# Crop-spraying helicopter, electric, unmanned

**Who and why**
- Contract sprayers treat small wheat fields that a tractor would trample. They buy through farm dealers, who also repair the machine.
- We want an electric single-rotor unmanned helicopter of the 10-litre class.

**Work**
- Payload: 10 kg of liquid.
- Flight: 12 minutes (0.2 h) on one charge.
- Swath 4 m; one hectare per load at 10 litres per hectare.
- About 20 flights a day in season. One person changes the batteries in the field without tools.

**Limits**
- Ready to fly with empty tanks: 14 kg.
- Supply 44.4 V nominal, to suit dealers' chargers; 2.8 kW in hover with full tanks.
- With the main blades off, it fits a van bay 2.3 m long, 1.6 m wide and 0.8 m high.

**Must fit**
- Dealers stock M10 x 1 nozzles rated 0.3 l/min at 3 bar, and 8 x 6 mm hose.
- The supported autopilot touches down at 0.4 m/s, at times with full tanks on hard ground.

**Safety and environment**
- Losing drive power must not take away control on the way down.
- Outdoor use, in dust, spray drift and wash water.

**Volume, money, maker**
- 150 a year.
- Price to dealers: about €12,000 with one set of batteries.
- The maker is a small machining and sheet-metal workshop. It has no moulds or oven for composites, and no money for hardened moulds or press tools.

## Design

**What 26 kg in the air asks for**

The liquid weighs 10 kg. My first sum of the dry machine is 16 kg, above the 14 kg asked, so I size everything for 26 kg, or 255 N of lift.

Rotor size decides the battery. At 2,030 mm across, the disc is 3.24 m² and the ideal hover power is 1.45 kW. At a figure of merit of 0.6 the rotor takes 2.4 kW, which at 1,350 rpm is 17 N m. With the tail and electrical losses the motor draws about 2.8 kW; servos, electronics and pump add up to 0.1 kW. Twelve minutes use 580 Wh. Two six-cell 16 Ah packs in series hold 44.4 x 16 = 710 Wh. A handier 1.6 m rotor needs about 3.65 kW by the same sum, or 730 Wh, more than they hold. With two blades of 72 mm chord the mean lift coefficient is about 0.4, well short of stall.

**Where ten litres go**

One central tank keeps the machine slim. Centred on the mast and with a little clearance, it has room for 170 x 270 mm between the landing gear's rails and hoops. Ten litres then stand 218 mm deep and leave about 80 mm above the ground for outlet, strainer and pump, and the strainer alone is 70 mm tall. I hang a tank on each side instead, centred fore and aft on the mast, so that emptying them does not shift the balance. Each is marked to 5 litres. One rotationally moulded HDPE shape, turned round, serves both sides. A blow mould for 300 tanks a year would not fit the price. The batteries, 228 mm ahead of the mast, balance the tail.

**Driving two rotors from one motor**

A small motor must turn fast: 330 rpm/V gives 14,650 rpm unloaded. One gear stage of 130:14 brings the rotor to 1,350 rpm with the motor at 12,540, which leaves the governor room. Two stages would shrink the 164 mm gear but add a shaft, two bearings and another gear pair. The large gear is acetal for low mass; the pinion is case-hardened steel. At the 36 N m peak the teeth carry 36/0.081 = 440 N, or about 440/(20 x 1.25 x 0.45) = 39 MPa at the root. Whether dry acetal bears that isn't shown: its fatigue, heat and wear have to be worked out before release.

The gear drives through a roller clutch rated 66 N m. The tail take-off is bolted to the mast beyond that clutch, so if the motor stops, both rotors keep turning together.

For the tail, a shaft needs two bevel pairs, and these must be bought and aligned. A toothed belt with a quarter twist runs inside the 32 mm boom instead. A stock 2,350 mm belt puts the tail shaft 1,227.5 mm behind the mast, with 37.5 mm between the discs. Hover then needs 17/1.23 = 14 N of tail thrust. Sliding the boom aft in its clamps tensions the belt.

Two 2 mm sheets of 7075, 64 mm apart, form the frame. A housing milled from solid costs far more machine time. Laser-cut holes alone are too loose for gears, so the blocks that set the gear centres sit on shoulder screws in reamed holes placed within 0.08 mm, against 0.4 mm of backlash. The support bearing under the pinion is tightened last, where the motor shaft puts it.

**Holding a blade that pulls 5.5 kN**

A 0.5 kg blade centred 0.55 m out pulls 0.5 x 0.55 x 141² = 5.5 kN, grip included near enough. A 6000 ball bearing cannot take that sideways, so each grip has two of them for alignment and a 51100 thrust bearing, good for 14 kN, for the pull. The 8 mm blade bolt sees 5,500/(2 x 50) = 55 MPa in shear. The M6 spindle screw carries the whole pull at 5,500/20.1 = 274 MPa, against a proof stress of 970 in grade 12.9.

Moulded carbon blades are beyond this workshop. I rout a spruce core and bond carbon cloth over it at 45 degrees under vacuum, for torsional stiffness. A bare wooden section balances near 42 % of its chord, which invites flutter; a 6 mm brass nose brings that to 27.5 %, on the pitch axis.

Three servos carry the swashplate. At 12 degrees of pitch a blade tries to flatten with 0.5 x 0.02² x 141² x 0.2 = 0.8 N m, taking 20 mm as its radius of gyration. Over the 38 mm pitch arms and three 20 mm horns that is 0.3 N m a servo, against 1.5 rated. The four tail blades alone ask about 0.6 N m of their servo at 25 degrees, against 0.8 rated and 2 peak. Their grips add to this, so full tail pitch is for gusts only.

The main thrust bearings lie between sealed ball bearings. Those of the tail lie outside theirs, where wash water would rust them and jam the pitch. A turned aluminium cap, set in neutral silicone sealant, therefore closes each tail grip over the head of its spindle screw. At 6,210 rpm a cap of 0.65 g pulls 9 N on 134 mm² of sealant, or 0.07 MPa.

**Landing on welded tube**

I take 0.4 m/s on hard ground as 4 g, or 255 N a leg on average. Beside the tank-rail weld the hoop sees 255 x 120 = 30.6 N m. A 16 x 2.5 mm tube has a section modulus of 312 mm³, so 98 MPa. The rear hoop stands nearer the mast and takes 200/350 = 57 % of the load, which makes 112 MPa there. I allow about 110 MPa beside a weld in 6061, so the rear hoop is just over. A 1.5 mm wall gives 135 MPa even on average and fails, so it is kept for skids, rungs and rails. At the frame clamps, away from welds, the average is 130 MPa and the rear hoop sees 130 x 1.14 = 148, against 276 at yield.

**Spraying without shaking**

Four nozzles give 1.2 l/min. At 5 m/s and a 4 m swath that is 10 litres per hectare, and a load lasts 8.3 minutes. The pump gives 1.5 l/min, with a bypass at 3.2 bar. The 1,400 mm spray boom must not resonate with the rotor at 22.5 or 45 Hz. I estimate 27 and 33 Hz for a 22 x 1 mm tube; a 20 mm tube drops the lower one to about 23 Hz.

**Wires, hoses and field work**

Controller, fuses and sockets share a tray above the batteries, which keeps the heavy leads short. The compass sits 635 mm back on the boom, away from motor current. Servos and autopilot have an 8 V supply with a backup battery behind its own diode. All four servos stalled draw 19 A, which would trip a 12 A protection. The battery's passes 30 A, above the 1.3 x 19 = 25 A that I ask. Its cells then give 19/1.5 = 12.7 C, of 25 C rated, and its lead, 0.28 m there and back, drops 0.07 V. The 30 A diode sheds about 0.5 x 19 = 9.5 W meanwhile, so its heat on the board is to be tested. Each tank has a cock; both feed one strainer, then the pump, then the middle of the spray boom.

The canopy is two vacuum-formed ABS halves on four thumb screws. It slides off forwards; two straps and two plugs then free the packs.

**How it is made and built up**

Turned, milled and laser-cut pieces suit the workshop. Small clamps are printed in nylon, as 150 sets do not pay for a mould. Shafts are tempered steel, ground; the rotor hub and grips are 7075.

Assembly starts with the welded landing gear. The frame goes on it, the gear stack slides in from the side, and the mast drops through. Motor, boom and belt follow, then head, spray gear, electrics, canopy and blades.

**Check against the brief**

- 10 kg payload: the tanks hold it, each filled to the 5-litre mark; lifting it is met by calculation.
- 12 minutes: met by calculation, with 82 % of the charge used; to be tested.
- 2.8 kW: missed by calculation, at (63 + 1.6 + 0.7) x 44.4 = 2.9 kW with 26 kg. The mass of the damped feet adds to that; to be measured with them on.
- 44.4 V: met, by two packs of 22.2 V in series.
- 14 kg dry: missed, at about 16 kg. Metal frames and the backup supply add to it; this stays open until the buyer answers 2 below.
- One hectare per load: the liquid suffices, and spraying takes 8.3 of the 12 minutes. A square hectare has 24 turns, so the other 3.7 minutes give 9 s to each and nothing to transit; a flight plan has to prove that this fits. The 4 m swath from nozzles spanning 1.36 m relies on downwash; to be tested.
- Van bay: met, at 2.00 x 1.41 x 0.69 m.
- Battery change without tools: met. Twenty changes a day: to be tested.
- Stocked nozzles and hose: met, with M10 x 1 nozzles of 0.3 l/min at 3 bar and 8 x 6 mm hose.
- Touchdown at 0.4 m/s: missed by calculation. In a level landing at 4 g the rear hoop is just over its limit beside the weld. On one skid the stress doubles to 224 MPa and the hoop bends; there are no springs.
- Control without drive power: provided by clutch and backup battery; to be tested, also with all four servos stalled. They draw 19 A, and the backup's protection passes 30 A.
- Dust, drift and washing: to be tested. The radial ball bearings are sealed; the thrust bearings are open, but lie between sealed bearings or, at the tail, under sealed caps. The gears run open and dry. The roller clutch needs seals and the power board a protective coating; neither is in the model yet.
- 150 a year without hard tooling: no piece needs a hardened mould or press tool, but the workshop's hours per machine are still to be summed.
- €12,000: not costed; parts and labour must be priced before the series. Sheet frames, one tank shape, formed canopy and stock belt serve it.

Flutter is only worked out by hand; the blades need a spin test before flight.

**What comes next**

The model that follows lacks 1 and 3 and is not released to fly without them; 2 holds up the series.

1. Put damped feet under the skids that keep a touchdown on one skid below 4 x 110/224 = 1.96 g. Their travel is to be worked out and drop-tested, and a tethered run-up must show no ground resonance, since the blades can swing on their bolts; they add mass.
2. Ask the buyer: will 16 kg dry do, plus what 1 adds, and a hover at 2.9 kW, which this raises slightly? I see no cheap way to save 2 kg.
3. Seal the roller clutch, coat the power board, and work out the fatigue, heat and wear of the acetal gear's teeth.

design.py (build123d, millimetres) builds the pieces and their assembly, and ends with product, the parts list, where each made piece names the folder of its shop programs. Part 1 of 5:

FILE: design.py
"""Electric single-rotor crop-spraying helicopter, 10 litre class. x forward, y left, z up; the mast stands at x = y = 0."""
import functools
import math
from bisect import bisect
from collections import defaultdict, namedtuple
from itertools import accumulate

from build123d import *


FORE, AFT, LEFT, RIGHT, UP, DOWN = (1, 0, 0), (-1, 0, 0), (0, 1, 0), (0, -1, 0), (0, 0, 1), (0, 0, -1)
SIDES = (1, -1)
PITCH = {3: 0.5, 4: 0.7, 5: 0.8, 6: 1.0}  # ISO 261, coarse
CLEAR = {3: 3.4, 4: 4.5, 6: 6.6}  # ISO 273, medium
STAND = (Align.CENTER, Align.CENTER, Align.MIN)

# A drilled hole: its mouth, its way in, and its diameter and depth; the thread's size and length if it is tapped.
Drilling = namedtuple("Drilling", "at along d depth tap tap_depth through ream", defaults=(0, 0, False, False))
# A turned shape: outside and inside as steps of (diameter, from z, to z), and the chamfer at their ends.
Turning = namedtuple("Turning", "outer inner edge", defaults=((), 0.3))


def tapped(at, along, size, length, through=False):
    return Drilling(at, along, size - PITCH[size], length + 3 * PITCH[size], size, length, through)


def polar(radius, angle):
    return radius * math.cos(math.radians(angle)), radius * math.sin(math.radians(angle))


# ---------------------------------------------------------------- Main sizes
ROTOR_R, ROTOR_Z, ROTOR_AZIMUTH = 1015, 660, -44
BOOM_D, BOOM_WALL, BOOM_Z, BOOM_FRONT = 32, 1, 478, -122
TAIL_R, TAIL_PLANE, TAIL_AZIMUTH = 175, 72, -6
COLLECTIVE, TAIL_PITCH = 4, 5  # blade angles with the servos centred

# ---------------------------------------------------------------- Landing gear
TUBE_D, TUBE_WALL, MOUTH = 16, 1.5, 4  # a fish mouth ends so far short of the other tube's axis
HOOP_X, HOOP_Z, HOOP_BEND, LEG_SPLAY = (-150, 200), 312, 50, 14
HOOP_WALL = 2.5  # the autopilot lands at 0.4 m/s: with full tanks on hard ground that is 4 g, 130 MPa at the clamps and 100 beside the welds
SKID_Y, SKID_Z, SKID_FROM, SKID_TO = 217, TUBE_D / 2, -235, 225
RUNG_Z = 120
RAIL_Y, RAIL_BOLTS = 97, (-55, 55)  # rails that carry the tanks
TUBE_SLEEVE, SLEEVE_HOLE = (8, 1.5), 8.1  # welded in wherever a bolt crosses a tube
HOOP_SPAN = HOOP_X[1] - HOOP_X[0]
RAIL_HOLES = [Drilling((x - HOOP_X[0], 0, TUBE_D / 2), DOWN, SLEEVE_HOLE, TUBE_D + 1) for x in RAIL_BOLTS]


def leg_y(z):
    return SKID_Y - (z - SKID_Z) * math.tan(math.radians(LEG_SPLAY))


# ---------------------------------------------------------------- Gears
MODULE, BACKLASH, SHIFT = 1.25, 0.2, 0.3
MAIN_TEETH, PINION_TEETH, TAKE_OFF_TEETH, COUNTER_TEETH = 130, 14, 115, 25
MOTOR_X = MODULE * (MAIN_TEETH + PINION_TEETH) / 2
COUNTER_X = -MODULE * (TAKE_OFF_TEETH + COUNTER_TEETH) / 2
BELT_L, BELT_PITCH, PULLEY_TEETH = 2350, 5, 14  # HTD 5M
TAIL_X = COUNTER_X - (BELT_L - BELT_PITCH * PULLEY_TEETH) / 2


def tip_d(teeth, shift=0):
    return MODULE * (teeth + 2 + 2 * shift)


# ---------------------------------------------------------------- Frame
GAP, PLATE = 32, 2  # half the room between the side frames; sheet thickness
SIDE = GAP + PLATE
FLOOR_Z, FRONT_TRAY_Z = 335, 460


def side_holes(*spots):
    """M3 in both faces that meet the side frames, at each (x, z)."""
    return [tapped((x, s * GAP, z), (0, -s, 0), 3, 7) for x, z in spots for s in SIDES]


FIT_D, FIT_DEPTH, FIT_POSITION = 4, 3, 0.08  # the blocks that set the gears' centres sit on shoulder screws, in reamed holes


def fitted_holes(*spots):
    """As side_holes, with a reamed mouth for the screw's shoulder."""
    return [hole for x, z in spots for s in SIDES for hole in (Drilling((x, s * GAP, z), (0, -s, 0), FIT_D, FIT_DEPTH, ream=True), tapped((x, s * (GAP - FIT_DEPTH), z), (0, -s, 0), 3, 7))]


MAST_BLOCK_L, MAST_BLOCK_H, MAST_BLOCK_SCREWS = 44, 12, [(-16, 6), (16, 6)]
LOWER_BLOCK_Z, UPPER_BLOCK_Z = 362, 528
MAST_BLOCK_HOLES = fitted_holes(*MAST_BLOCK_SCREWS)
SHAFT_BLOCK_L, SHAFT_BLOCK_H, SHAFT_BLOCK_SCREWS = 28, 10, [(-10, 5), (10, 5)]
PINION_SUPPORT, SHAFT_BLOCKS = (MOTOR_X, 364), [(COUNTER_X, 428), (COUNTER_X, 495)]
SHAFT_BLOCK_HOLES = fitted_holes(*SHAFT_BLOCK_SCREWS)
MOUNT_Z, MOUNT_L, MOUNT_H, MOUNT_SCREWS, MOTOR_PILOT = 422, 52, 8, [(-21, 4), (21, 4)], 22
MOTOR_BOLTS = [polar(15, 45 + 90 * k) for k in range(4)]  # motor face: four M4 on a 30 circle
MOUNT_HOLES = fitted_holes(*MOUNT_SCREWS) + [Drilling((x, y, MOUNT_H), DOWN, CLEAR[4], MOUNT_H + 1) for x, y in MOTOR_BOLTS]
TRAY_SCREW_Y = 14
GEAR_MOUNT_L, GEAR_MOUNT_FROM, GEAR_MOUNT_TO, GEAR_MOUNT_SCREWS = 34, 5, FLOOR_Z - HOOP_Z, [(-7, 16), (7, 16)]
CAP_Y, CAP_W, CAP_FROM, CAP_TO, CAP_BOLT_X, COAT_ROOM = 24, 12, -12, 3.5, 12.5, 0.3
CAP_HOLES = [Drilling((s * CAP_BOLT_X, 0, CAP_FROM), UP, CLEAR[4], CAP_TO - CAP_FROM + 1) for s in SIDES]
GEAR_MOUNT_HOLES = (side_holes(*GEAR_MOUNT_SCREWS) + [tapped((t * CAP_BOLT_X, s * CAP_Y, GEAR_MOUNT_FROM), UP, 4, 11) for s in SIDES for t in SIDES]
                    + [tapped((0, s * TRAY_SCREW_Y, GEAR_MOUNT_TO), DOWN, 3, 7) for s in SIDES])
BAR, FLOOR_BAR_X, TRAY_BAR_X = 10, 322, (138, 262)
TRAY_BARS = [(FLOOR_BAR_X, FLOOR_Z - BAR / 2)] + [(x, FRONT_TRAY_Z - BAR / 2) for x in TRAY_BAR_X]
TRAY_BAR_HOLES = side_holes((0, 0)) + [tapped((0, s * TRAY_SCREW_Y, BAR / 2), DOWN, 3, BAR, True) for s in SIDES]
SPACER_AF, SPACERS = 6, [(-72, 536), (-216, 386), (116, 350), (34, 453)]
SPACER_HOLES = side_holes((0, 0))
FRAME_OUTLINE = [(-296, 501), (-120, 501), (-86, 545), (72, 545), (128, 459), (272, 459), (272, 440), (126, 428), (126, 334), (332, 334), (332, 308),
                 (250, 308), (226, 321), (184, 321), (168, 306), (110, 302), (64, 321), (-180, 321), (-250, 408), (-296, 448)]
FRAME_WINDOWS = [[(-93, 375), (84, 375), (84, 420), (30, 420), (24, 435), (-24, 435), (-30, 427), (-93, 427)],  # for the gears
                 [(76, 431), (104, 431), (110, 466), (76, 516)],  # for the motor's leads and air
                 [(-128, 342), (-30, 342), (-30, 364), (-128, 364)], [(30, 342), (70, 342), (70, 364), (30, 364)],
                 [(-176, 376), (-108, 376), (-108, 410), (-200, 410)], [(-64, 440), (-54, 440), (-54, 520), (-64, 520)],
                 [(-6, 448), (20, 448), (20, 516), (-6, 516)], [(-262, 458), (-152, 458), (-152, 488), (-262, 488)],
                 [(-116, 448), (-76, 448), (-76, 488), (-116, 488)]]
BATTERY, BATTERY_X, PAD_T, STRAP_W, STRAP_X = (193, 66, 77), 228, 5, 20, (165, 280)
FLOOR_HALF = BATTERY[1] + 1
STOP, STOP_BOLTS, STOP_NUT = (11, 62, 12), (-22, 22), 5  # a stop at each end of the packs, with its nuts sunk in it
STOP_X = [BATTERY_X + s * ((BATTERY[0] + STOP[0]) / 2 + 0.5) for s in SIDES]

# ---------------------------------------------------------------- Mast and main drive
MAST_D, MAST_BORE, MAST_FOOT, MAST_SLIDE_D, MAST_SLIDE, MAST_PIN = 15, 9, 348, 14.95, 206, 5
B6000, B6002, B688, B6800, B6807, MR126 = (10, 26, 8), (15, 32, 9), (8, 16, 5), (10, 19, 5), (35, 47, 7), (6, 12, 4)  # bearings: bore, outside, width
SEAT, BOND = 0.01, 0.03  # a pressed seat's interference, where the load goes against a shoulder; a bonded seat's play, where it goes both ways
B51100, F6 = (10, 24, 9), (6, 12, 4.5)  # thrust bearings, good for 14 and 2.2 kN; a main blade and its grip pull 5.5 kN at 1350 rpm, a tail blade and its grip 1 kN
SW10, SW35, SB19 = (9.5, 12.1, 0.8), (34, 38.2, 0.8), (16.1, 19.6, 1.1)  # snap rings as they lie in their grooves: bore, outside, thickness
WASHERS, PLAY = {3: (3.2, 7, 0.5), 4: (4.3, 9, 0.8), 6: (6.4, 12, 1.6)}, 0.1  # ISO 7089; the end float of rings and links
COLLAR_Z, SLEEVE_Z, MAIN_GEAR_Z, TAKE_OFF_Z, GEAR_BOLT_Z, HUB_BOLT = 350, 376, 384, 408, 423, -22
COLLAR = Turning([(26, 0, 11), (19.5, 11, 12)], [(MAST_D + 0.02, 0, 12)])
COLLAR_FLATS, COLLAR_BOLT = 24, 6
COLLAR_HOLES = [Drilling((0, COLLAR_FLATS / 2, COLLAR_BOLT), RIGHT, 4.1, COLLAR_FLATS + 1)]
LOCK_RING, LOCK_RING_SCREW = Turning([(19.5, 0, 1), (24, 1, 10)], [(MAST_D + 0.02, 0, 10)]), 5.5
LOCK_RING_HOLES = [tapped((*polar(12, a), LOCK_RING_SCREW), (*polar(-1, a), 0), 4, 4.8, True) for a in (0, 90)]
MAST_L = ROTOR_Z - 14 - MAST_FOOT
MAST = Turning([(MAST_D - 0.01, 0, MAST_SLIDE), (MAST_SLIDE_D, MAST_SLIDE, MAST_L)], [(MAST_BORE, 0, MAST_L)], 0.5)  # ground all along, and thinner where the swashplate slides
MAST_HOLES = [Drilling((0, MAST_D / 2, COLLAR_Z + COLLAR_BOLT - MAST_FOOT), RIGHT, 4.1, MAST_D + 1), Drilling((0, MAST_D / 2, GEAR_BOLT_Z - MAST_FOOT), RIGHT, MAST_PIN, MAST_D + 1, ream=True)]
MAST_HOLES += [Drilling((*polar(MAST_D / 2, ROTOR_AZIMUTH + 90), ROTOR_Z + HUB_BOLT - MAST_FOOT), (*polar(1, ROTOR_AZIMUTH - 90), 0), MAST_PIN, MAST_D + 1, ream=True)]
FREEWHEEL, SLEEVE_NECK = (25, 32, 20), 20  # drawn-cup roller clutch HF2520, whose rollers run on the hardened sleeve itself
SLEEVE = Turning([(29, 0, 2), (FREEWHEEL[0], 2, TAKE_OFF_Z - SLEEVE_Z), (SLEEVE_NECK, TAKE_OFF_Z - SLEEVE_Z, 54)], [(MAST_D + 0.02, 0, 54)])
SLEEVE_HOLES = [Drilling((0, SLEEVE_NECK / 2, GEAR_BOLT_Z - SLEEVE_Z), RIGHT, MAST_PIN + 0.1, SLEEVE_NECK + 1)]
GEAR_HUB = Turning([(39.9, -5.8, 1), (59, 1, 7), (39.9, 7, 23.8)], [(FREEWHEEL[1] - 0.04, -5.8, 23.8)], 0.5)
BUSH = Turning([(FREEWHEEL[1] + 0.02, 0, 4.8)], [(FREEWHEEL[0] + 0.1, 0, 4.8)])
GEAR_SCREWS = [polar(24.5, 30 + 60 * k) for k in range(6)]
GEAR_HUB_HOLES = [tapped((x, y, 1), UP, 4, 6, True) for x, y in GEAR_SCREWS]
MAIN_GEAR = Turning([(tip_d(MAIN_TEETH, -SHIFT), 0, 20)], [(146, 0, 7), (40, 7, 13), (146, 13, 20)])
MAIN_GEAR_HOLES = [Drilling((x, y, 13), DOWN, CLEAR[4], 7) for x, y in GEAR_SCREWS]
TAKE_OFF = Turning([(tip_d(TAKE_OFF_TEETH), 0, 8), (33, 8, 22)], [(SLEEVE_NECK + 0.1, 0, 22)])
TAKE_OFF_FLATS, LIGHTENING_D, MAIN_GEAR_RING, TAKE_OFF_RING = 30, 36, 50, 44
TAKE_OFF_HOLES = [Drilling((0, TAKE_OFF_FLATS / 2, GEAR_BOLT_Z - TAKE_OFF_Z), RIGHT, MAST_PIN, TAKE_OFF_FLATS + 1, ream=True)]
SHAFT_D, MOTOR_FLAT, PINION_Z, PINION_HUB, PINION_SCREWS = 8, 3.3, 382, 14.8, (27.5, 32.5)
PINION = Turning([(tip_d(PINION_TEETH, SHIFT), 0, 24), (PINION_HUB, 24, 36)], [(SHAFT_D, 0, 36)])
PINION_HOLES = [tapped((0, PINION_HUB / 2, z), RIGHT, 3, 3.8, True) for z in PINION_SCREWS]
COUNTER_Z, COUNTER_PIN = 407, 15
COUNTER_GEAR = Turning([(tip_d(COUNTER_TEETH), 0, 10), (14, 10, 20), (10.5, 20, 20.9)], [(SHAFT_D, 0, 20.9)])
PULLEY_D, GROOVE_W, GROOVE_DEPTH, BELT_W, BELT_T, PULLEY_PIN = 21.14, 3.2, 2.2, 9, 1.7, -9.4  # HTD 5M
PULLEY = Turning([(10.5, -13.8, -12.8), (14, -12.8, -6), (26, -6, -5), (PULLEY_D, -5, 5), (13.06, 5, 9), (10.5, 9, 13.8)], [(SHAFT_D + 0.03, -13.8, 13.8)])
PULLEY_FLANGE = Turning([(26, 5, 6), (16, 6, 9)], [(13, 5, 9)])
COUNTER_HEAD = SHAFT_BLOCKS[1][1] + SHAFT_BLOCK_H - COUNTER_Z
COUNTERSHAFT = Turning([(SHAFT_D - 0.01, 0, COUNTER_HEAD), (10.5, COUNTER_HEAD, COUNTER_HEAD + 2)])


def pin_hole(z, across):
    """For a spring pin ISO 8752, 3 across."""
    return Drilling((0, across / 2, z), RIGHT, 3, across + 1)


COUNTER_GEAR_HOLES, PULLEY_HOLES = [pin_hole(COUNTER_PIN, 14)], [pin_hole(PULLEY_PIN, 14)]
COUNTERSHAFT_HOLES = [pin_hole(COUNTER_PIN, SHAFT_D), pin_hole(BOOM_Z + PULLEY_PIN - COUNTER_Z, SHAFT_D)]

# ---------------------------------------------------------------- Servos and swashplate
SERVO_SCREWS = [(x, y) for x in (-5, 5) for y in (14, -34)]  # standard servo: body 40 x 20, holes 48 x 10
SERVO_MID, SERVO_WINDOW, SERVO_TAB, SERVO_FRAME_T = -10, (21, 41), 2.5, 5
HORN_FROM, HORN_TO, HORN_R, TAIL_HORN_R = 14.5, 19.5, 20, 12
BALL_D, BALL_HALF, ROD_END_L = 8, 5, 18
SERVO_Z, SWASH_Z, SWASH_R, SWASH_DROP, TURNING_R = 500, 590, 50, -11.5, 30
SWASH_ARMS = (60, -60, 180)
ROLL_SERVO_X, PITCH_SERVO_X, TAIL_SERVO_X = SWASH_R / 2 + HORN_R, HORN_R - SWASH_R, -190
PUSHROD_Y, PUSHROD_DROP = GAP - HORN_TO - BALL_HALF, 32
TAIL_SERVO_Z = BOOM_Z - PUSHROD_DROP - TAIL_HORN_R
SERVO_SEATS = [(ROLL_SERVO_X, SERVO_Z, 0), (PITCH_SERVO_X, SERVO_Z, 0), (TAIL_SERVO_X, TAIL_SERVO_Z, 90)]
SWASH_FOOT = -16  # underside of the fixed ring and of its bearing, which lies between a lip and three washers, and between a shoulder and a snap ring
SWASH_GROOVE = SWASH_FOOT - SW35[2] - PLAY
TURNING_RING = Turning([(B6807[0] - BOND, -19.5, SWASH_GROOVE), (SW35[0], SWASH_GROOVE, SWASH_FOOT), (B6807[0] - BOND, SWASH_FOOT, -9), (37.5, -9, -5), (53, -5, 5)],
                       [(29, -19.5, -9), (27, -9, -5), (29.96, -5, 5)])  # seat of a GEG15 spherical bearing
TURNING_RING_HOLES = [tapped((*polar(TURNING_R - BALL_HALF, 90 * k), 0), (*polar(-1, 90 * k), 0), 3, 6.8) for k in range(4)]
FIXED_RING_D, FIXED_RING_H, GUIDE_PIN, GUIDE_ARM, KEEPER = 53, 9, (3, 32), 38, (3.2, 9, 0.8)
KEEPER_HOLES = [tapped((*polar(26.5, a), SWASH_FOOT), UP, 3, FIXED_RING_H, True) for a in SWASH_ARMS]
FIXED_RING_HOLES = [tapped((*polar(SWASH_R - BALL_HALF, a), SWASH_DROP), (*polar(-1, a), 0), 3, 7) for a in SWASH_ARMS]
FIXED_RING_HOLES += [Drilling((GUIDE_ARM, 0, SWASH_DROP), AFT, GUIDE_PIN[0] + 0.1, 10), *KEEPER_HOLES]
GUIDE_X, GUIDE_Z, GUIDE_T, GUIDE_H, GUIDE_SCREWS = 53, 522, 12, 80, [(0, 5), (0, 17)]
GUIDE_HOLES = side_holes(*GUIDE_SCREWS) + [Drilling((0, 0, GUIDE_H), DOWN, BALL_D + 0.03, 46, ream=True)]

# ---------------------------------------------------------------- Rotor head
HUB_HALF, HUB_R, HUB_STEM, HUB_FOOT, HUB_SOCKET, DAMPER, HUB_BORE = 25, 14, 15, -44, -12, (10, 18, 8), 12
HUB_SOCKET_D, DAMPER_SEAT = MAST_SLIDE_D + 0.02, DAMPER[1] - 0.4
FOLLOWER_Z, FOLLOWER_L, FOLLOWER_T, PIVOT_D = -37, 32, 6, 4
HUB_SLIT, HUB_PINCH, HUB_SPOT = (1.6, -16), (11.2, -38), (10, 2.5)  # the slit's width and end; where the screws that clamp the mast lie; the spot face for the bolt's head
HUB_HOLES = [Drilling((0, HUB_R, HUB_BOLT), RIGHT, MAST_PIN, 2 * HUB_R + 1, ream=True)] + [tapped((0, s * HUB_R, FOLLOWER_Z), (0, -s, 0), 3, 7, True) for s in SIDES]
HUB_HOLES += [Drilling((-s * HUB_PINCH[0], s * HUB_R, HUB_PINCH[1]), (0, -s, 0), CLEAR[3], HUB_R - 0.5) for s in SIDES]
HUB_HOLES += [tapped((s * HUB_PINCH[0], s * HUB_R, HUB_PINCH[1]), (0, -s, 0), 3, HUB_R - HUB_SLIT[0] / 2, True) for s in SIDES]
KNUCKLE, KNUCKLE_L = 8, 17
KNUCKLE_HOLES = [tapped((0, KNUCKLE / 2, 0), RIGHT, 3, KNUCKLE, True), tapped((KNUCKLE_L - KNUCKLE / 2, 0, 0), AFT, 3, 7)]
FOLLOWER_HOLES = [Drilling((x, y + PLAY + FOLLOWER_T, 0), RIGHT, PIVOT_D, FOLLOWER_T + 1, ream=True) for x, y in ((0, HUB_R), (FOLLOWER_L, KNUCKLE / 2))]
GRIP_FROM, GRIP_WEB, GRIP_SEAT, GRIP_SWELL, GRIP_FORK, BLADE_BOLT, GRIP_TO = 27, 51, 62, 72, 79, 105, 118
GRIP_D, FORK_D, GRIP_FLATS, FORK_FLATS, FORK_ROUND = 33, 38, 30, 36, 4.5
# From the hub out: the inner bearing's seat and its relief, the web that takes the pull, the thrust bearing's chamber, the outer bearing's sliding seat, and the throat.
GRIP_BORES = [B6000[1] - SEAT, 22, 12, B51100[1] + 0.5, B6000[1] + BOND, B6000[1] + 0.5]
GRIP_STEPS = [GRIP_FROM, GRIP_FROM + B6000[2], GRIP_FROM + B6000[2] + 1, GRIP_WEB, GRIP_SEAT - 1, GRIP_SEAT + B6000[2] + 1, GRIP_TO]
GRIP = Turning([(GRIP_D, GRIP_FROM, GRIP_SWELL), (FORK_D, GRIP_SWELL, GRIP_TO)], list(zip(GRIP_BORES, GRIP_STEPS, GRIP_STEPS[1:])), 0.5)
ARM_SCREWS, ARM_T, ARM_H, PITCH_HORN = (39.5, 47.5), 6, 9, 38
GRIP_HOLES = [tapped((0, -GRIP_FLATS / 2, z), LEFT, 3, 9.4, True) for z in ARM_SCREWS]
PITCH_ARM_HOLES = [Drilling((x, -GRIP_FLATS / 2 - ARM_T, 0), LEFT, CLEAR[3], ARM_T + 1) for x in ARM_SCREWS] + [tapped((BALL_HALF, -PITCH_HORN, 0), FORE, 3, 8, True)]
HUB_SPACER = Turning([(14.5, 0, GRIP_FROM - HUB_HALF)], [(10.1, 0, GRIP_FROM - HUB_HALF)], 0)
SPINDLE_WASHER = (6.2, 15, 2.5)
SPINDLE_HALF = GRIP_SEAT + B6000[2]
SPINDLE = Turning([(B6000[0] - 0.01, -SPINDLE_HALF, SPINDLE_HALF)])
SPINDLE_HOLES = [tapped((0, 0, s * SPINDLE_HALF), (0, 0, -s), 6, 16) for s in SIDES]
# A blade, about its bolt: tip, chord, thickness, leading edge ahead of the bolt, and the root's length behind the bolt, half width, flat thickness, flat length and taper.
Blade = namedtuple("Blade", "tip chord thick lead heel half core flat taper")
MAIN_BLADE = Blade(ROTOR_R - BLADE_BOLT, 72, 9.6, 20, 20, 14, 8, 72, 90)
# Against flutter, a brass nose brings the balance to 27.5 % of the chord, on the pitch axis, and carbon skins at 45 degrees give 30 N m2 in torsion
BRASS_NOSE, SKIN, DOUBLER_T, GLUE_LINE = 6, 0.25, 3, 0.1
BLADE_PIN, ROOT_SHIM = 8, (8.2, 22, 0.2)  # the shim is chosen at assembly, so that the root fills its fork
ROOT_HALF = MAIN_BLADE.core / 2 + SKIN + GLUE_LINE + DOUBLER_T
ROOT_BUSH, ROOT_HOLE = Turning([(11.9, -7, 0), (22, 0, 6)], [(BLADE_PIN, -7, 6)]), 12
GRIP_SLOT = 2 * (ROOT_HALF + ROOT_BUSH.outer[1][2]) + ROOT_SHIM[2]

# ---------------------------------------------------------------- Tail
CLAMP_X, CLAMP_T, CLAMP_R, CLAMP_TOP, CLAMP_SCREWS = (-135, -280), 12, 20, 24, [(0, 8), (0, 18)]
EAR_HALF, EAR_TO, PINCH_Z, SLIT = 7, 29, 25, 1.6
REAR_TRAY_Z, BOOM_SEAT = BOOM_Z + CLAMP_TOP, BOOM_D + 0.1


def pinch_holes(x, z):
    """One ear is tapped, the other lets the screw through."""
    return [Drilling((x, -EAR_HALF, z), LEFT, CLEAR[3], EAR_HALF - 0.5), tapped((x, EAR_HALF, z), RIGHT, 3, EAR_HALF - SLIT / 2, True)]


CLAMP_HOLES = side_holes(*CLAMP_SCREWS) + pinch_holes(0, -PINCH_Z) + [tapped((0, s * TRAY_SCREW_Y, CLAMP_TOP), DOWN, 3, 7) for s in SIDES]
BRACE_D, BRACE_EYE, BRACE_CLAMP_X, BRACE_DROP, BRACE_FOOT, BRACE_PAD = 8, 9, -760, -14, (-170, 347), 21
BRACE_Y = GAP - BRACE_EYE / 2
BRACE_CLAMP_HOLES = pinch_holes(0, -PINCH_Z) + [tapped((0, s * (GAP - BRACE_EYE), BRACE_DROP), (0, -s, 0), 3, 8) for s in SIDES]
BRACE_END = Turning([(11.5, -6, 10), (BRACE_D - 2.1, 10, 28)], (), 0.5)
BRACE_END_HOLES = [Drilling((0, BRACE_EYE / 2, 0), RIGHT, 3.2, BRACE_EYE + 1)]
BRACE_L = round(math.hypot(BRACE_CLAMP_X - BRACE_FOOT[0], BOOM_Z + BRACE_DROP - BRACE_FOOT[1])) - 21
BAND_X, BAND_W, BAND_PAD = (-635, -850, -1120, -308), 14, 19.5  # the last band keeps the pushrod from buckling under the canopy
CASE_HALF, CASE_NOSE, CASE_POCKET, CASE_FLOOR, CASE_STOP, CASE_L, BELT_WAY = 21, 13, 15, 18, 22, 58, 28
CASE_SCREWS, CASE_SCREW_Z = (31, 49), -17
BRACKET_SCREWS = [(CASE_SCREWS[1], s * CASE_SCREW_Z) for s in SIDES]
CASE_HOLES = [h for x in CASE_SCREWS for h in pinch_holes(x, PINCH_Z) + [tapped((x, CASE_HALF, CASE_SCREW_Z), RIGHT, 3, 9)]] + [tapped((x, -CASE_HALF, z), LEFT, 3, 9) for x, z in BRACKET_SCREWS]
BOOM_L = BOOM_FRONT - TAIL_X - CASE_STOP
GUARD_T = 3
TAIL_HUB_HALF, TAIL_HUB_H, TAIL_HUB_PIN, TAIL_HUB_TO = 14, 14, 11, 15
TAIL_HUB_HOLES = [pin_hole(TAIL_HUB_PIN, 14)] + [tapped((*polar(TAIL_HUB_HALF, 90 * k), 0), (*polar(-1, 90 * k), 0), 5, 11, True) for k in range(4)]
TAIL_SHAFT = Turning([(SHAFT_D - 0.01, -20, TAIL_PLANE + TAIL_HUB_TO)])
TAIL_SHAFT_HOLES = [pin_hole(PULLEY_PIN, SHAFT_D), pin_hole(TAIL_PLANE + TAIL_HUB_PIN, SHAFT_D)]
TAIL_GRIP_FROM, TAIL_LUG, TAIL_GRIP_SEAT, TAIL_FORK, TAIL_BOLT, TAIL_GRIP_TO, TAIL_GRIP_W, TAIL_GRIP_FLATS, TAIL_GRIP_WEB, TAIL_HORN = 15, 21, 21, 34, 47, 53, 17, 16, 10.6, 14
TAIL_PIN, TAIL_THROAT, TAIL_SHIM = 4, MR126[1] + 0.2, (4.1, 12, 0.2)  # the shim is chosen at assembly, so that the root fills its fork
TAIL_CAP, TAIL_CAP_AT = Turning([(TAIL_THROAT - BOND, 0, 5.5)], [(10.6, 0, 4.5), (0, 4.5, 5.5)], 0), TAIL_GRIP_SEAT + MR126[2] + F6[2] + 1  # keeps wash water from the thrust bearing
TAIL_GRIP_HOLES = [tapped((TAIL_GRIP_FROM, TAIL_HORN, 0), FORE, 3, TAIL_LUG - TAIL_GRIP_FROM, True), Drilling((TAIL_BOLT, 0, TAIL_GRIP_W / 2), DOWN, TAIL_PIN, TAIL_GRIP_W + 1, ream=True)]
TAIL_BLADE, TAIL_BOSS = Blade(TAIL_R - TAIL_BOLT, 30, 3.6, 9, 9, 7, 3.2, 10, 30), Turning([(12, 0, 4.4)], [(TAIL_PIN, 0, 4.4)], 0)
TAIL_SLOT, TAIL_FORK_ROUND = TAIL_BLADE.core + 2 * (GLUE_LINE + TAIL_BOSS.outer[0][2]) + TAIL_SHIM[2], 3.5
RING_Z, RING_FROM, RING_TO, RING_D, SPIDER_Z, SPIDER_T, TAIL_LINK_T = 34, -4, 5, 25, 46, 8, 4
SLIDER_GROOVE = (SW10[0], SPIDER_Z + SPIDER_T / 2, SPIDER_Z + SPIDER_T / 2 + SW10[2] + PLAY)
SLIDER = Turning([(12.5, 29.5, 31.5), (B6800[0] - BOND, 31.5, SLIDER_GROOVE[1]), SLIDER_GROOVE, (B6800[0] - BOND, SLIDER_GROOVE[2], 53)], [(SHAFT_D + 0.03, 29.5, 53)], 0.2)
TAIL_LINK_L = round(TAIL_PLANE - SPIDER_Z - polar(TAIL_HORN, TAIL_PITCH)[1], 1)
RING_HOLES = [tapped((0, s * CASE_HALF, 0), (0, -s, 0), 3, 6.8) for s in SIDES]
SPIDER_HOLES = [tapped(tuple(Vector(TAIL_LUG, TAIL_HORN, 0).rotate(Axis.Z, 90 * k)), (*polar(-1, 90 * k), 0), 3, 6) for k in range(4)]
# The bellcrank, its web and the upper arm make a fork, which pushes the pitch ring on both sides of the shaft.
CRANK_PIVOT, CRANK_T, BRACKET_X, BRACKET_T = (40, -28), 6, (36, 54), 12
BRACKET_HOLES = [Drilling((x, -CASE_HALF, z), RIGHT, CLEAR[3], BRACKET_T + 1) for x, z in BRACKET_SCREWS] + [tapped((*CRANK_PIVOT, s * CASE_HALF), (0, 0, -s), 3, 7) for s in SIDES]
CRANK_EYE, CRANK_ARM = (-CRANK_PIVOT[0], -RING_Z - CRANK_PIVOT[1]), (0, PUSHROD_Y - CRANK_PIVOT[1])
CRANK_SEAT = 6
CRANK_BUSH, CRANK_SLOT, CRANK_SLANT = (PIVOT_D, CRANK_SEAT + 0.03, CRANK_T), (10, CRANK_SEAT + 0.1), math.degrees(math.atan(CRANK_EYE[1] / CRANK_EYE[0]))
WEB, WEB_AT, WEB_SCREWS = (14, 10, 2 * (CASE_HALF + PLAY)), -18, (-3.5, 3.5)
WEB_HOLES = [tapped((x, 0, s * WEB[2] / 2), (0, 0, -s), 3, 8) for x in WEB_SCREWS for s in SIDES]
FORK_ARM_HOLES = [Drilling((0, 0, CRANK_T), DOWN, CRANK_SEAT, CRANK_T + 1, ream=True)]
FORK_ARM_HOLES += [Drilling((*polar(WEB_AT + x, CRANK_SLANT), CRANK_T), DOWN, CLEAR[3], CRANK_T + 1) for x in WEB_SCREWS]
CRANK_HOLES = [*FORK_ARM_HOLES, tapped((*CRANK_ARM, CRANK_T), DOWN, 3, CRANK_T, True)]
PUSHROD_L, PUSHROD_THREAD = TAIL_SERVO_X - TAIL_X - CRANK_PIVOT[0] - 20, 14

# ---------------------------------------------------------------- Spray system
TANK_L, TANK_W, TANK_H, TANK_FUNNEL, TANK_SUMP, TANK_ROUND, TANK_WALL, TANK_Z = 250, 116, 247, 42, 80, 20, 2.5, 215
NECK_D, NECK_H, FILLER_H, NECK_MOUTH, WELD_HOLE = 70, 16, 22, 52, 12
LITRE_MARKS = (54, 92, 130, 168, 206)
SADDLE_L, SADDLE_Z, SADDLE_TOP, SADDLE_T, SADDLE_BEND = 204, 262, 376, 2, 2.5
SADDLE_Y = RAIL_Y + TUBE_D / 2 + SADDLE_T
TANK_STUDS, STUD_FLANGE = [(x, z) for x in (-85, 85) for z in (284, 362)], 3.5
TANK_Y = SADDLE_Y + STUD_FLANGE + TANK_W / 2
TANK_HOLES = [Drilling((x, TANK_W / 2, z - TANK_Z), RIGHT, WELD_HOLE, 5) for x, z in TANK_STUDS] + [Drilling((0, 0, 0), UP, WELD_HOLE, 5)]
PUMP_X, PUMP_SCREWS, STRAINER_X, STRAINER_SCREWS = -36, [(x, y) for x in (-28, 28) for y in (-20, 20)], 82, [(0, -10), (0, 10)]
PORT_DROP, FITTING_RISE, FITTING_REACH = 28, 17, 20  # push-in ports for 8 x 6 hose
PUMP_PORT = (35, 32)  # the ports lie beside those of strainer and feed tee, so that each hose goes in with a bend
OUTLET_REACH, OUTLET_DROP, COCK_L, COCK_PLUG = 14, 22, 36, 12  # a cock shuts each tank off, or drains it
NOZZLE_STUB, SEAL, SEAL_GAP = 7, (4.5, 2.5), 2  # O-ring on the nozzle's stub, squeezed 20 %
SPRAY_L, SPRAY_Z, NOZZLE_Y = 1400, 218, (-680, -285, 285, 680)
SPRAY_D, SPRAY_WALL = 22, 1  # in aluminium it takes this size to bend at 27 and 33 Hz, between the rotor's 22.5 and 45
HOLDER_W, HOLDER_R, HOLDER_EAR, HOLDER_BOLT, HOLDER_TAB, NOZZLE_AHEAD, LEG_CLAMP_FOOT = 18, 15, 5, -19, 5, 29, 23
SPRAY_X = HOOP_X[0] - TUBE_D / 2 - LEG_CLAMP_FOOT
LEG_HOLES = [Drilling((TUBE_D / 2, s * leg_y(SPRAY_Z), SPRAY_Z), AFT, SLEEVE_HOLE, TUBE_D + 1) for s in SIDES]

# ---------------------------------------------------------------- Electrics
BOARD, BOARD_AT, BOARD_LIFT = (110, 64, 1.6), (200, -28), 25
BOARD_SCREWS = [(x, y) for x in (-50, 50) for y in (-27, 27)]
ESC, ESC_AT = (96, 50, 34), (196, 35)
ESC_SCREWS = [(x, y) for x in (-38, 38) for y in (-18, 18)]
SOCKET, SOCKET_X, SOCKET_Y, SOCKET_WAIST, SOCKET_BOLTS, SOCKET_CLAMP_H = (24, 26, 13), 334, 23, (8, 1), (-6, 6), 18
FUSE, FUSE_AT, FUSE_SCREWS = (26, 76, 18), (280, 0), [(0, -30), (0, 30)]
REGULATOR, REGULATOR_AT, REGULATOR_SCREWS = (40, 55, 18), (176, -28), [(x, y) for x in (-15, 15) for y in (-22, 22)]
BACKUP, BACKUP_AT = (35, 68, 17), (222, -28)  # both lie under the board
SWITCH_AT, SWITCH_DEPTH = (-150, 362), 15  # on the right side frame, outside the canopy and behind the tank
TRAY_FEET = [(x + dx, y + dy) for (x, y), screws in ((BOARD_AT, BOARD_SCREWS), (ESC_AT, ESC_SCREWS), (FUSE_AT, FUSE_SCREWS), (REGULATOR_AT, REGULATOR_SCREWS)) for dx, dy in screws]
CONTACT_D, CONTACT_PITCH, CONTACT_L = 8, 12, 9
LAMP_AT, LEAD_HOLE_D, TRAY_TIES = (-232, 425), 14, [(259, -57), (139, -57)]
LOOM_Z, LOOM_TIES, LEAD_HOLE, PUMP_TIE, KEEL_TIES = 442, (66, 7, -122), (46, 453), (108, 395), [(50, 326), (-40, 326)]

# ---------------------------------------------------------------- Canopy
# Rows: x, keel, crown, half width, fullness
CANOPY_ROWS = [(-335, 380, 574, 73, 3.2), (-250, 340, 602, 82, 3.2), (-150, 300, 613, 92, 3.2), (-80, 275, 632, 97, 3.3), (20, 250, 634, 102, 3.3), (100, 240, 627, 102, 3.1),
               (225, 234, 600, 100, 2.9), (305, 237, 578, 96, 2.7), (400, 253, 542, 85, 2.5), (490, 284, 492, 66, 2.3), (545, 312, 450, 46, 2.1), (575, 336, 420, 29, 2),
               (589, 357, 397, 14, 2), (593, 371, 383, 4, 2)]
CANOPY_WALL, CANOPY_DRAFT, CANOPY_CORNER, CEMENT = 1.2, 3, 14, 0.2
CANOPY_TRIM = [(-326, 552), (-250, 582), (-150, 590), (-90, 617), (66, 617), (80, 660), (620, 660), (620, 210), (252, 210), (234, 330), (150, 388), (-130, 392), (-240, 445), (-312, 475)]
VENT_AT, VENT, VENT_SLOPE = (468, 440), (72, 26), -52
FRONT_POST, REAR_POST = (300, 320), (CLAMP_X[1], BOOM_Z + CLAMP_SCREWS[1][1])
FRONT_SKIN, REAR_SKIN, GROMMET_IN, GROMMET_OUT, GROMMET_HOLE = 89, 78, 10, 3.5, 11  # the canopy's half width at the posts
SPIGOT = (6, 4)  # the canopy is sprung apart, and its grommets drop onto these ends of the posts
SEAM_TAPE, CROWN_TAPE_X, KEEL_TAPE_X = (25, 0.6), 70, 252  # glass tape inside the seam


def post(skin):
    """A canopy post from the side frame out into its grommet."""
    shoulder = skin - GROMMET_IN - SIDE
    return Turning([(8, 0, shoulder), (SPIGOT[0], shoulder, shoulder + SPIGOT[1])], (), 0.8)


def post_holes(skin):
    return [tapped((0, 0, post(skin).outer[-1][2]), DOWN, 3, 9), tapped((0, 0, 0), UP, 3, 10)]


# ================================================================ Sketches and features that several pieces share
def contour(steps, edge):
    """(radius, z) along a turned outside; along a bore, with a negative edge."""
    points = [(d / 2, z) for d, z0, z1 in steps for z in (z0, z1)]
    (r0, z0), (r1, z1) = points[0], points[-1]
    return [(r0 - edge, z0), (r0, z0 + abs(edge)), *points[1:-1], (r1, z1 - abs(edge)), (r1 - edge, z1)] if edge else points


def half_section(shape):
    outer = contour(shape.outer, shape.edge)
    inner = contour(shape.inner, -shape.edge) if shape.inner else [(0, outer[0][1]), (0, outer[-1][1])]
    with BuildSketch(Plane.XZ) as sketch:
        Polygon(*outer, *inner[::-1], align=None)
    return sketch.sketch


def outline(points, radius, plane=Plane.XY):
    """A polygon with rounded corners."""
    turning_left = sum(a[0] * b[1] - b[0] * a[1] for a, b in zip(points, [*points[1:], points[0]])) > 0
    with BuildSketch(plane) as sketch:
        Polygon(*(points if turning_left else points[::-1]), align=None)
        if radius:
            fillet(sketch.vertices(), radius)
    return sketch.sketch


def hollow_corners(sketch):
    """The corners of a sketch's outline that a cutter leaves round."""
    face = sketch.face()
    probes = [Vector(*polar(0.2, 7 + 15 * k)) for k in range(24)]
    return [v for v in face.outer_wire().vertices() if sum(face.is_inside(Vector(v) + p) for p in probes) > 13]


def drill(holes):
    for hole in holes:
        with Locations(Plane(hole.at, z_dir=hole.along).offset(-0.5)):
            Cylinder(hole.d / 2, hole.depth + 0.5, align=STAND, mode=Mode.SUBTRACT)
            if hole.tap:
                Cylinder(hole.tap / 2, hole.tap_depth + 0.5, align=STAND, mode=Mode.SUBTRACT)


def block(x0, x1, y0, y1, z0, z1, mode=Mode.ADD):
    with Locations((x0, y0, z0)):
        Box(x1 - x0, y1 - y0, z1 - z0, align=Align.MIN, mode=mode)


def barrel(d, start, along, length, mode=Mode.ADD):
    with Locations(Plane(start, z_dir=along)):
        Cylinder(d / 2, length, align=STAND, mode=mode)


def disc(d, z0, z1, mode=Mode.ADD):
    barrel(d, (0, 0, z0), UP, z1 - z0, mode)


def hexagon(af, z0, z1, mode=Mode.ADD):
    with BuildSketch(Plane.XY.offset(z0)) as sketch:
        RegularPolygon(af / 2, 6, major_radius=False)
    extrude(sketch.sketch, z1 - z0, mode=mode)


def gear_outline(teeth, shift=0):
    """Involute teeth of 20 degrees; one stands on +x."""
    angle, pitch_r = math.radians(20), MODULE * teeth / 2
    base, tip = pitch_r * math.cos(angle), tip_d(teeth, shift) / 2
    root = tip - 2.25 * MODULE
    at_pitch = (MODULE * (math.pi / 2 + 2 * shift * math.tan(angle)) - BACKLASH) / (2 * pitch_r) + math.tan(angle) - angle
    radii = [root + (tip - root) * k / 4 for k in range(5)]
    rolled = [math.acos(min(base / r, 1)) for r in radii]
    flank = [(r, math.degrees(at_pitch - math.tan(a) + a)) for r, a in zip(radii, rolled)]
    edges = []
    for k in range(teeth):
        rising, falling = ([Vector(*polar(r, 360 * k / teeth + s * half)) for r, half in flank[::-s]] for s in (-1, 1))
        following = Vector(*polar(root, 360 * (k + 1) / teeth - flank[0][1]))
        edges += [Edge.make_spline(rising), Edge.make_line(rising[-1], falling[0]), Edge.make_spline(falling), Edge.make_line(falling[-1], following)]
    return Face(Wire(edges))


def aerofoil(blade, count=14):
    """(y, z) over the top of a symmetrical NACA section from the nose back, with a trailing edge 1 thick."""
    parts = [1 - math.cos(math.pi / 2 * k / count) for k in range(count + 1)]
    return [(t * blade.chord - blade.lead, 5 * (blade.thick - 0.3) * (0.2969 * t ** 0.5 - 0.126 * t - 0.3516 * t ** 2 + 0.2843 * t ** 3 - 0.1036 * t ** 4) + 0.5 * t) for t in parts]


def blade_section(blade, skin=0):
    """With a skin, grown by so much all round."""
    top = [Vector(point) for point in aerofoil(blade)]
    ways = [Vector(0, 1), *[(b - a).normalized() for a, b in zip(top, top[2:])]]
    top = [point + Vector(-way.Y, way.X) * skin for point, way in zip(top, ways)] + [top[-1] + Vector(skin, skin)]
    with BuildSketch(Plane.YZ.offset(-blade.heel - 1)) as sketch:
        with BuildLine():
            curve = Spline(*top[::-1], *[(point.X, -point.Y) for point in top[1:]])
            Line(curve @ 1, curve @ 0)
        make_face()
    return sketch.sketch


def blade_plan(blade):
    """The leading corners at heel and tip are cut off at 45 degrees."""
    nose, trail, corner, clip = -blade.lead - 1, blade.chord - blade.lead + 1, blade.heel / 2, blade.chord / 6
    return [(-blade.heel, -corner), (-blade.heel - corner - nose, nose), (blade.tip - clip, nose), (blade.tip, nose + clip), (blade.tip, trail), (blade.taper, trail),
            (corner, blade.half), (-corner, blade.half), (-blade.heel, corner)]


def blade_body(blade, skin=0):
    """A blade as a solid; with a skin, grown by so much all round."""
    with BuildSketch() as plan:
        add(outline(blade_plan(blade), 0))
        if skin:
            offset(amount=skin, kind=Kind.INTERSECTION)
    with BuildPart() as body:
        extrude(blade_section(blade, skin), blade.tip + blade.heel + 2, dir=FORE)
        extrude(plan.sketch, blade.thick, both=True, mode=Mode.INTERSECT)
        for z in (blade.core / 2 + skin, -blade.core / 2 - skin - 2):
            block(-blade.heel - 1, blade.flat - skin, -blade.chord, blade.chord, z, z + 2, Mode.SUBTRACT)
    return body.part


def canopy_section(x, keel, crown, half_width, fullness, seam, skirt):
    """Half a section: y is the height, z the way out from the seam."""
    middle, half, lean = (keel + crown) / 2, (crown - keel) / 2, math.tan(math.radians(CANOPY_DRAFT)) * half_width
    turns = [k * math.pi / 400 for k in range(401)]
    rise = [abs(math.sin(t)) ** (2 / fullness) if 0 < k < 400 else 0 for k, t in enumerate(turns)]
    fine = [Vector(x, middle + (half - lean * r) * math.copysign(abs(math.cos(t)) ** (2 / fullness), math.cos(t)), seam + (half_width - seam) * r) for t, r in zip(turns, rise)]
    run = [0, *accumulate((b - a).length for a, b in zip(fine, fine[1:]))]
    spots = [(bisect(run, s := run[-1] * k / 12) - 1, s) for k in range(1, 12)]
    points = [fine[0], *(fine[i] + (fine[i + 1] - fine[i]) * ((s - run[i]) / (run[i + 1] - run[i])) for i, s in spots), fine[-1]]
    ways = [Vector(0, -lean, s * half_width).normalized() * (run[-1] / 12) for s in SIDES]
    hem = [end + Vector(0, s * lean, -half_width) * (skirt / half_width) for s, end in ((-1, points[-1]), (1, points[0])) if skirt]
    return Wire([Edge.make_spline(points, ways, parameters=list(range(13)), scale=False), *Wire.make_polygon([points[-1], *hem, points[0]], close=False).edges()])


def even(rows, count=40):
    """Rows at even steps, on curves that pass through the given ones and never overshoot them."""
    steps = [math.hypot(b[0] - a[0], 2 * max(abs(v - u) for u, v in zip(a[1:4], b[1:4]))) for a, b in zip(rows, rows[1:])]
    rates = [[(v - u) / h for u, v in zip(a, b)] for a, b, h in zip(rows, rows[1:], steps)]
    slopes = [rates[0], *([2 * p * q / (p + q) if p * q > 0 else 0 for p, q in zip(a, b)] for a, b in zip(rates, rates[1:])), rates[-1]]
    out = []
    for i in range(count):
        s, k = i * sum(steps) / (count - 1), 0
        while k < len(steps) - 1 and s > steps[k]:
            s, k = s - steps[k], k + 1
        t, h = s / steps[k], steps[k]
        out.append([(1 + 2 * t) * (1 - t) ** 2 * a + t * (1 - t) ** 2 * h * p + t * t * (3 - 2 * t) * b + t * t * (t - 1) * h * q
                    for a, b, p, q in zip(rows[k], rows[k + 1], slopes[k], slopes[k + 1])])
    return out


def canopy_rows(wall):
    """The outside's rows; with a wall, the inside's."""
    rows = even(CANOPY_ROWS)
    if wall:
        near = [(rows[max(k - 1, 0)], rows[min(k + 1, len(rows) - 1)]) for k in range(len(rows))]
        rows = [[r[0], *(r[i] + way * wall * math.hypot(1, min(abs(b[i] - a[i]) / (b[0] - a[0]), 1.5)) for i, way in ((1, 1), (2, -1), (3, -1))), r[4]] for r, (a, b) in zip(rows, near)]
        rows[-1][0] -= wall
    return rows


@functools.cache
def canopy_body(wall=0, seam=0, skirt=0):
    """The right half as a solid; with a wall, the room inside it; with a skirt, the plug that it is formed on."""
    return Solid.make_loft([canopy_section(*row, seam, skirt) for row in canopy_rows(wall)])


@functools.cache
def tank_body(wall=0):
    """The tank as a solid; with a wall, the room inside it."""
    side = [(TANK_SUMP / 2, 0), (TANK_L / 2, TANK_FUNNEL), (TANK_L / 2, TANK_H)]
    with BuildPart() as body:
        with BuildSketch(Plane.XZ):
            Polygon(*side, *[(-x, z) for x, z in side[::-1]], align=None)
            if wall:
                offset(amount=-wall, kind=Kind.INTERSECTION)
        extrude(amount=TANK_W / 2 - wall, both=True)
        fillet(body.edges(), TANK_ROUND - wall)
        disc(NECK_D - 2 * wall, TANK_H - 10, TANK_H + NECK_H - wall)
        rims = body.edges().filter_by(GeomType.CIRCLE).filter_by(lambda e: abs(e.radius - NECK_D / 2 + wall) < 0.01).sort_by(Axis.Z)
        fillet(rims[0], 2 + wall)
        fillet(body.edges().sort_by(Axis.Z)[-1], 6 - wall)
    return body.part


# ================================================================ Landing gear: 6061 tube, TIG welded
def make_hoop():
    with BuildPart() as hoop:
        with BuildLine(Plane.YZ) as path:
            FilletPolyline(*[(s * leg_y(z), z) for s, z in ((-1, SKID_Z + MOUTH), (-1, HOOP_Z), (1, HOOP_Z), (1, SKID_Z + MOUTH))], radius=HOOP_BEND)
        with BuildSketch(Plane(path.wire() @ 0, z_dir=path.wire() % 0)):
            Circle(TUBE_D / 2)
            Circle(TUBE_D / 2 - HOOP_WALL, mode=Mode.SUBTRACT)
        sweep(path=path.wire())
        for s in SIDES:
            barrel(TUBE_D, (-TUBE_D, s * SKID_Y, SKID_Z), FORE, 2 * TUBE_D, Mode.SUBTRACT)
        drill(LEG_HOLES)
    return hoop.part


def make_skid():
    with BuildPart() as skid:
        with BuildSketch(Plane.YZ):
            Circle(TUBE_D / 2)
            Circle(TUBE_D / 2 - TUBE_WALL, mode=Mode.SUBTRACT)
        extrude(amount=SKID_TO - SKID_FROM)
    return skid.part


def make_rung():
    with BuildPart() as rung:
        with BuildSketch(Plane.YZ.offset(MOUTH)):
            Circle(TUBE_D / 2)
            Circle(TUBE_D / 2 - TUBE_WALL, mode=Mode.SUBTRACT)
        extrude(amount=HOOP_SPAN - 2 * MOUTH)
        with Locations((0, 0), (HOOP_SPAN, 0)):
            Cylinder(TUBE_D / 2, 2 * TUBE_D, mode=Mode.SUBTRACT)
    return rung.part


def make_tank_rail():
    with BuildPart() as rail:
        add(make_rung())
        drill(RAIL_HOLES)
    return rail.part


def make_tube_sleeve():
    d, wall = TUBE_SLEEVE
    with BuildPart() as sleeve:
        Cylinder(d / 2, TUBE_D)
        Cylinder(d / 2 - wall, TUBE_D, mode=Mode.SUBTRACT)
    return sleeve.part


def make_hoop_cap():
    """Clamps a hoop to its gear mount; its origin lies on the tube's axis."""
    with BuildPart() as cap:
        block(-GEAR_MOUNT_L / 2, GEAR_MOUNT_L / 2, -CAP_W / 2, CAP_W / 2, CAP_FROM, CAP_TO)
        with BuildSketch(Plane.XZ):
            with Locations((0, TUBE_D / 2)):
                SlotOverall(2 * TUBE_D, TUBE_D + COAT_ROOM, rotation=90)
        extrude(amount=CAP_W, both=True, mode=Mode.SUBTRACT)
        drill(CAP_HOLES)
    return cap.part


GEARBOX = [((0, z), MAST_BLOCK_SCREWS) for z in (LOWER_BLOCK_Z, UPPER_BLOCK_Z)] + [(place, SHAFT_BLOCK_SCREWS) for place in SHAFT_BLOCKS] + [((MOTOR_X, MOUNT_Z), MOUNT_SCREWS)]
FRAME_HOLES = [Drilling((x + dx, z + dz, PLATE), DOWN, FIT_D, PLATE + 1, ream=True) for (x, z), screws in GEARBOX for dx, dz in screws]


def frame_screw_spots():
    """(x, z) of every plain screw through a side frame into a block."""
    blocks = [(PINION_SUPPORT, SHAFT_BLOCK_SCREWS), ((GUIDE_X, GUIDE_Z), GUIDE_SCREWS)] + [((x, HOOP_Z), GEAR_MOUNT_SCREWS) for x in HOOP_X]
    blocks += [((x, BOOM_Z), CLAMP_SCREWS) for x in CLAMP_X] + [(at, [(0, 0)]) for at in TRAY_BARS + SPACERS]
    return [(x + dx, z + dz) for (x, z), screws in blocks for dx, dz in screws]


def make_side_frame():
    with BuildPart() as frame:
        with BuildSketch():
            add(outline(FRAME_OUTLINE, 5))
            for window in FRAME_WINDOWS:
                add(outline(window, 4), mode=Mode.SUBTRACT)
            with Locations(*frame_screw_spots(), BRACE_FOOT, FRONT_POST):
                Circle(CLEAR[3] / 2, mode=Mode.SUBTRACT)
            with Locations(*[Location((x, z), angle) for x, z, angle in SERVO_SEATS]):
                with Locations((0, SERVO_MID)):
                    RectangleRounded(*SERVO_WINDOW, 1, mode=Mode.SUBTRACT)
                with Locations(*SERVO_SCREWS):
                    Circle(CLEAR[3] / 2, mode=Mode.SUBTRACT)
            with Locations((0, COLLAR_Z + COLLAR_BOLT), *[(x, BOOM_Z - PINCH_Z) for x in CLAMP_X]):
                Circle(4, mode=Mode.SUBTRACT)  # for a driver or punch
            with Locations(*[(x, FLOOR_Z) for x in STRAP_X]):
                RectangleRounded(STRAP_W + 6, 8, 2, mode=Mode.SUBTRACT)
            with Locations(SWITCH_AT):
                Circle(3.1, mode=Mode.SUBTRACT)
            with Locations(LEAD_HOLE):
                Circle(LEAD_HOLE_D / 2, mode=Mode.SUBTRACT)
            with Locations((LOOM_TIES[0], LOOM_Z), (LOOM_TIES[2], LOOM_Z), Location(PUMP_TIE, 90)):
                with GridLocations(0, 9, 1, 2):
                    SlotOverall(6, 2.5, mode=Mode.SUBTRACT)  # for a cable tie
            with Locations(*[(x, z + 5) for x, z in KEEL_TIES]):
                SlotOverall(6, 2.5, mode=Mode.SUBTRACT)
        extrude(amount=PLATE)
        drill(FRAME_HOLES)
    return frame.part

def make_floor():
    edge = [(HOOP_X[0] - 10, GAP - 0.5), (129, GAP - 0.5), (129, FLOOR_HALF), (338, FLOOR_HALF)]
    with BuildPart() as floor:
        with BuildSketch():
            add(outline(edge + [(x, -y) for x, y in edge[::-1]], 2))
            with Locations(*[(x, s * TRAY_SCREW_Y) for x in (*HOOP_X, FLOOR_BAR_X) for s in SIDES], *[(x, y) for x in STOP_X for y in STOP_BOLTS]):
                Circle(CLEAR[3] / 2, mode=Mode.SUBTRACT)
            with GridLocations(80, 0, 3, 1):
                RectangleRounded(68, 42, 10, mode=Mode.SUBTRACT)
            with Locations((238, 0)):
                RectangleRounded(52, 104, 10, mode=Mode.SUBTRACT)
        extrude(amount=PLATE)
    return floor.part


def make_front_tray():
    edge = [(131, 62), (270, 62), (348, 41)]
    with BuildPart() as tray:
        with BuildSketch():
            add(outline(edge + [(x, -y) for x, y in edge[::-1]], 5))
            with Locations(*[(x, s * TRAY_SCREW_Y) for x in TRAY_BAR_X for s in SIDES], *TRAY_FEET, *[(SOCKET_X + x, 0) for x in SOCKET_BOLTS]):
                Circle(CLEAR[3] / 2, mode=Mode.SUBTRACT)
            with Locations(ESC_AT):
                RectangleRounded(60, 34, 8, mode=Mode.SUBTRACT)
            with Locations(*TRAY_TIES):
                SlotOverall(6, 2.5, mode=Mode.SUBTRACT)  # for a cable tie
            with Locations(BACKUP_AT):
                with GridLocations(BACKUP[0] + 3, 0, 2, 1):
                    SlotOverall(STRAP_W + 4, 3, rotation=90, mode=Mode.SUBTRACT)
        extrude(amount=PLATE)
    return tray.part


def make_avionics_tray():
    with BuildPart() as tray:
        with BuildSketch():
            with Locations((sum(CLAMP_X) / 2, 0)):
                RectangleRounded(CLAMP_X[0] - CLAMP_X[1] + 16, 2 * SIDE, 5)
            with Locations(*[(x, s * TRAY_SCREW_Y) for x in CLAMP_X for s in SIDES]):
                Circle(CLEAR[3] / 2, mode=Mode.SUBTRACT)
        extrude(amount=PLATE)
    return tray.part


def make_battery_pad():
    with BuildPart() as pad:
        with BuildSketch():
            RectangleRounded(STRAP_W + 4, 2 * FLOOR_HALF - 6, 4)
        extrude(amount=PAD_T)
    return pad.part


def make_battery_stop():
    with BuildPart() as stop:
        Box(*STOP, align=STAND)
        fillet(stop.edges().group_by(Axis.Z)[-1], 2)
        with BuildSketch(Plane.XY.offset(STOP_NUT)):
            with Locations(*[(0, y) for y in STOP_BOLTS]):
                RegularPolygon(2.9, 6, major_radius=False)
        extrude(amount=STOP[2], mode=Mode.SUBTRACT)
        with Locations(*[(0, y) for y in STOP_BOLTS]):
            Cylinder(CLEAR[3] / 2, 2 * STOP[2], mode=Mode.SUBTRACT)
    return stop.part


def make_socket_clamp():
    """Bridges both battery sockets; its rib lies in their waists."""
    reach = SOCKET_Y + SOCKET[1] / 2 + 3
    with BuildPart() as clamp:
        block(-SOCKET[0] / 2 + 1, SOCKET[0] / 2 - 1, -reach, reach, 0, SOCKET_CLAMP_H)
        fillet(clamp.edges().filter_by(Axis.X).group_by(Axis.Z)[-1], 4)
        for y in (SOCKET_Y, -SOCKET_Y):
            block(-SOCKET[0], SOCKET[0], y - SOCKET[1] / 2 - PLAY, y + SOCKET[1] / 2 + PLAY, 0, SOCKET[2], Mode.SUBTRACT)
        block(PLAY - SOCKET_WAIST[0] / 2, SOCKET_WAIST[0] / 2 - PLAY, -reach, reach, SOCKET[2] - SOCKET_WAIST[1], SOCKET[2])
        with Locations(*[(x, 0) for x in SOCKET_BOLTS]):
            Cylinder(CLEAR[3] / 2, 2 * SOCKET_CLAMP_H, mode=Mode.SUBTRACT)
    return clamp.part


def bearing_block(length, height, bearing, scallop):
    with BuildPart() as part:
        with BuildSketch():
            Rectangle(length, 2 * GAP)
            with Locations((0, GAP), (0, -GAP)):
                SlotOverall(2 * (GAP - bearing[1] / 2 - 4), scallop, rotation=90, mode=Mode.SUBTRACT)
            Circle(bearing[1] * 7 / 16, mode=Mode.SUBTRACT)
        extrude(amount=height)
        disc(bearing[1] - SEAT, height - bearing[2], height, Mode.SUBTRACT)
        lead_in(bearing[1], (0, 0, height), DOWN)
    return part.part


def lead_in(d, mouth, along, size=0.4):
    """The chamfer at a bore's mouth."""
    with Locations(Plane(mouth, z_dir=along)):
        Cone(d / 2 + size, d / 2 - size, 2 * size, align=STAND, mode=Mode.SUBTRACT)


def make_mast_block():
    with BuildPart() as part:
        add(bearing_block(MAST_BLOCK_L, MAST_BLOCK_H, B6002, 22))
        drill(MAST_BLOCK_HOLES)
    return part.part


def make_shaft_block():
    with BuildPart() as part:
        add(bearing_block(SHAFT_BLOCK_L, SHAFT_BLOCK_H, B688, 12))
        drill(SHAFT_BLOCK_HOLES)
    return part.part


def make_motor_mount():
    with BuildPart() as mount:
        with BuildSketch():
            Rectangle(MOUNT_L, 2 * GAP)
            with Locations((0, GAP + 2), (0, -GAP - 2)):
                Circle(16, mode=Mode.SUBTRACT)
            Circle(MOTOR_PILOT / 2, mode=Mode.SUBTRACT)
        extrude(amount=MOUNT_H)
        lead_in(MOTOR_PILOT, (0, 0, MOUNT_H), DOWN)
        drill(MOUNT_HOLES)
    return mount.part


def make_gear_mount():
    """Seats the frame on a hoop; its origin lies on the tube's axis."""
    with BuildPart() as mount:
        block(-GEAR_MOUNT_L / 2, GEAR_MOUNT_L / 2, -GAP, GAP, GEAR_MOUNT_FROM, GEAR_MOUNT_TO)
        barrel(TUBE_D, (0, -GAP, 0), LEFT, 2 * GAP, Mode.SUBTRACT)
        drill(GEAR_MOUNT_HOLES)
    return mount.part


def make_tray_bar():
    with BuildPart() as bar:
        Box(BAR, 2 * GAP, BAR)
        drill(TRAY_BAR_HOLES)
    return bar.part


def make_frame_spacer():
    with BuildPart() as spacer:
        with BuildSketch(Plane.XZ):
            RegularPolygon(SPACER_AF / 2, 6, major_radius=False, rotation=30)
        extrude(amount=GAP, both=True)
        drill(SPACER_HOLES)
    return spacer.part


SERVO_FRAME_HOLES = [tapped((x, y, SERVO_FRAME_T), DOWN, 3, SERVO_FRAME_T, True) for x, y in SERVO_SCREWS]


def make_servo_frame():
    with BuildPart() as frame:
        with BuildSketch():
            with Locations((0, SERVO_MID)):
                RectangleRounded(29, 56, 4)
                RectangleRounded(*SERVO_WINDOW, 1, mode=Mode.SUBTRACT)
        extrude(amount=SERVO_FRAME_T)
        drill(SERVO_FRAME_HOLES)
    return frame.part


# ================================================================ Main drive
def turned(shape, holes=()):
    with BuildPart() as part:
        revolve(half_section(shape), Axis.Z)
        drill(holes)
    return part.part


def make_mast():
    return turned(MAST, MAST_HOLES)
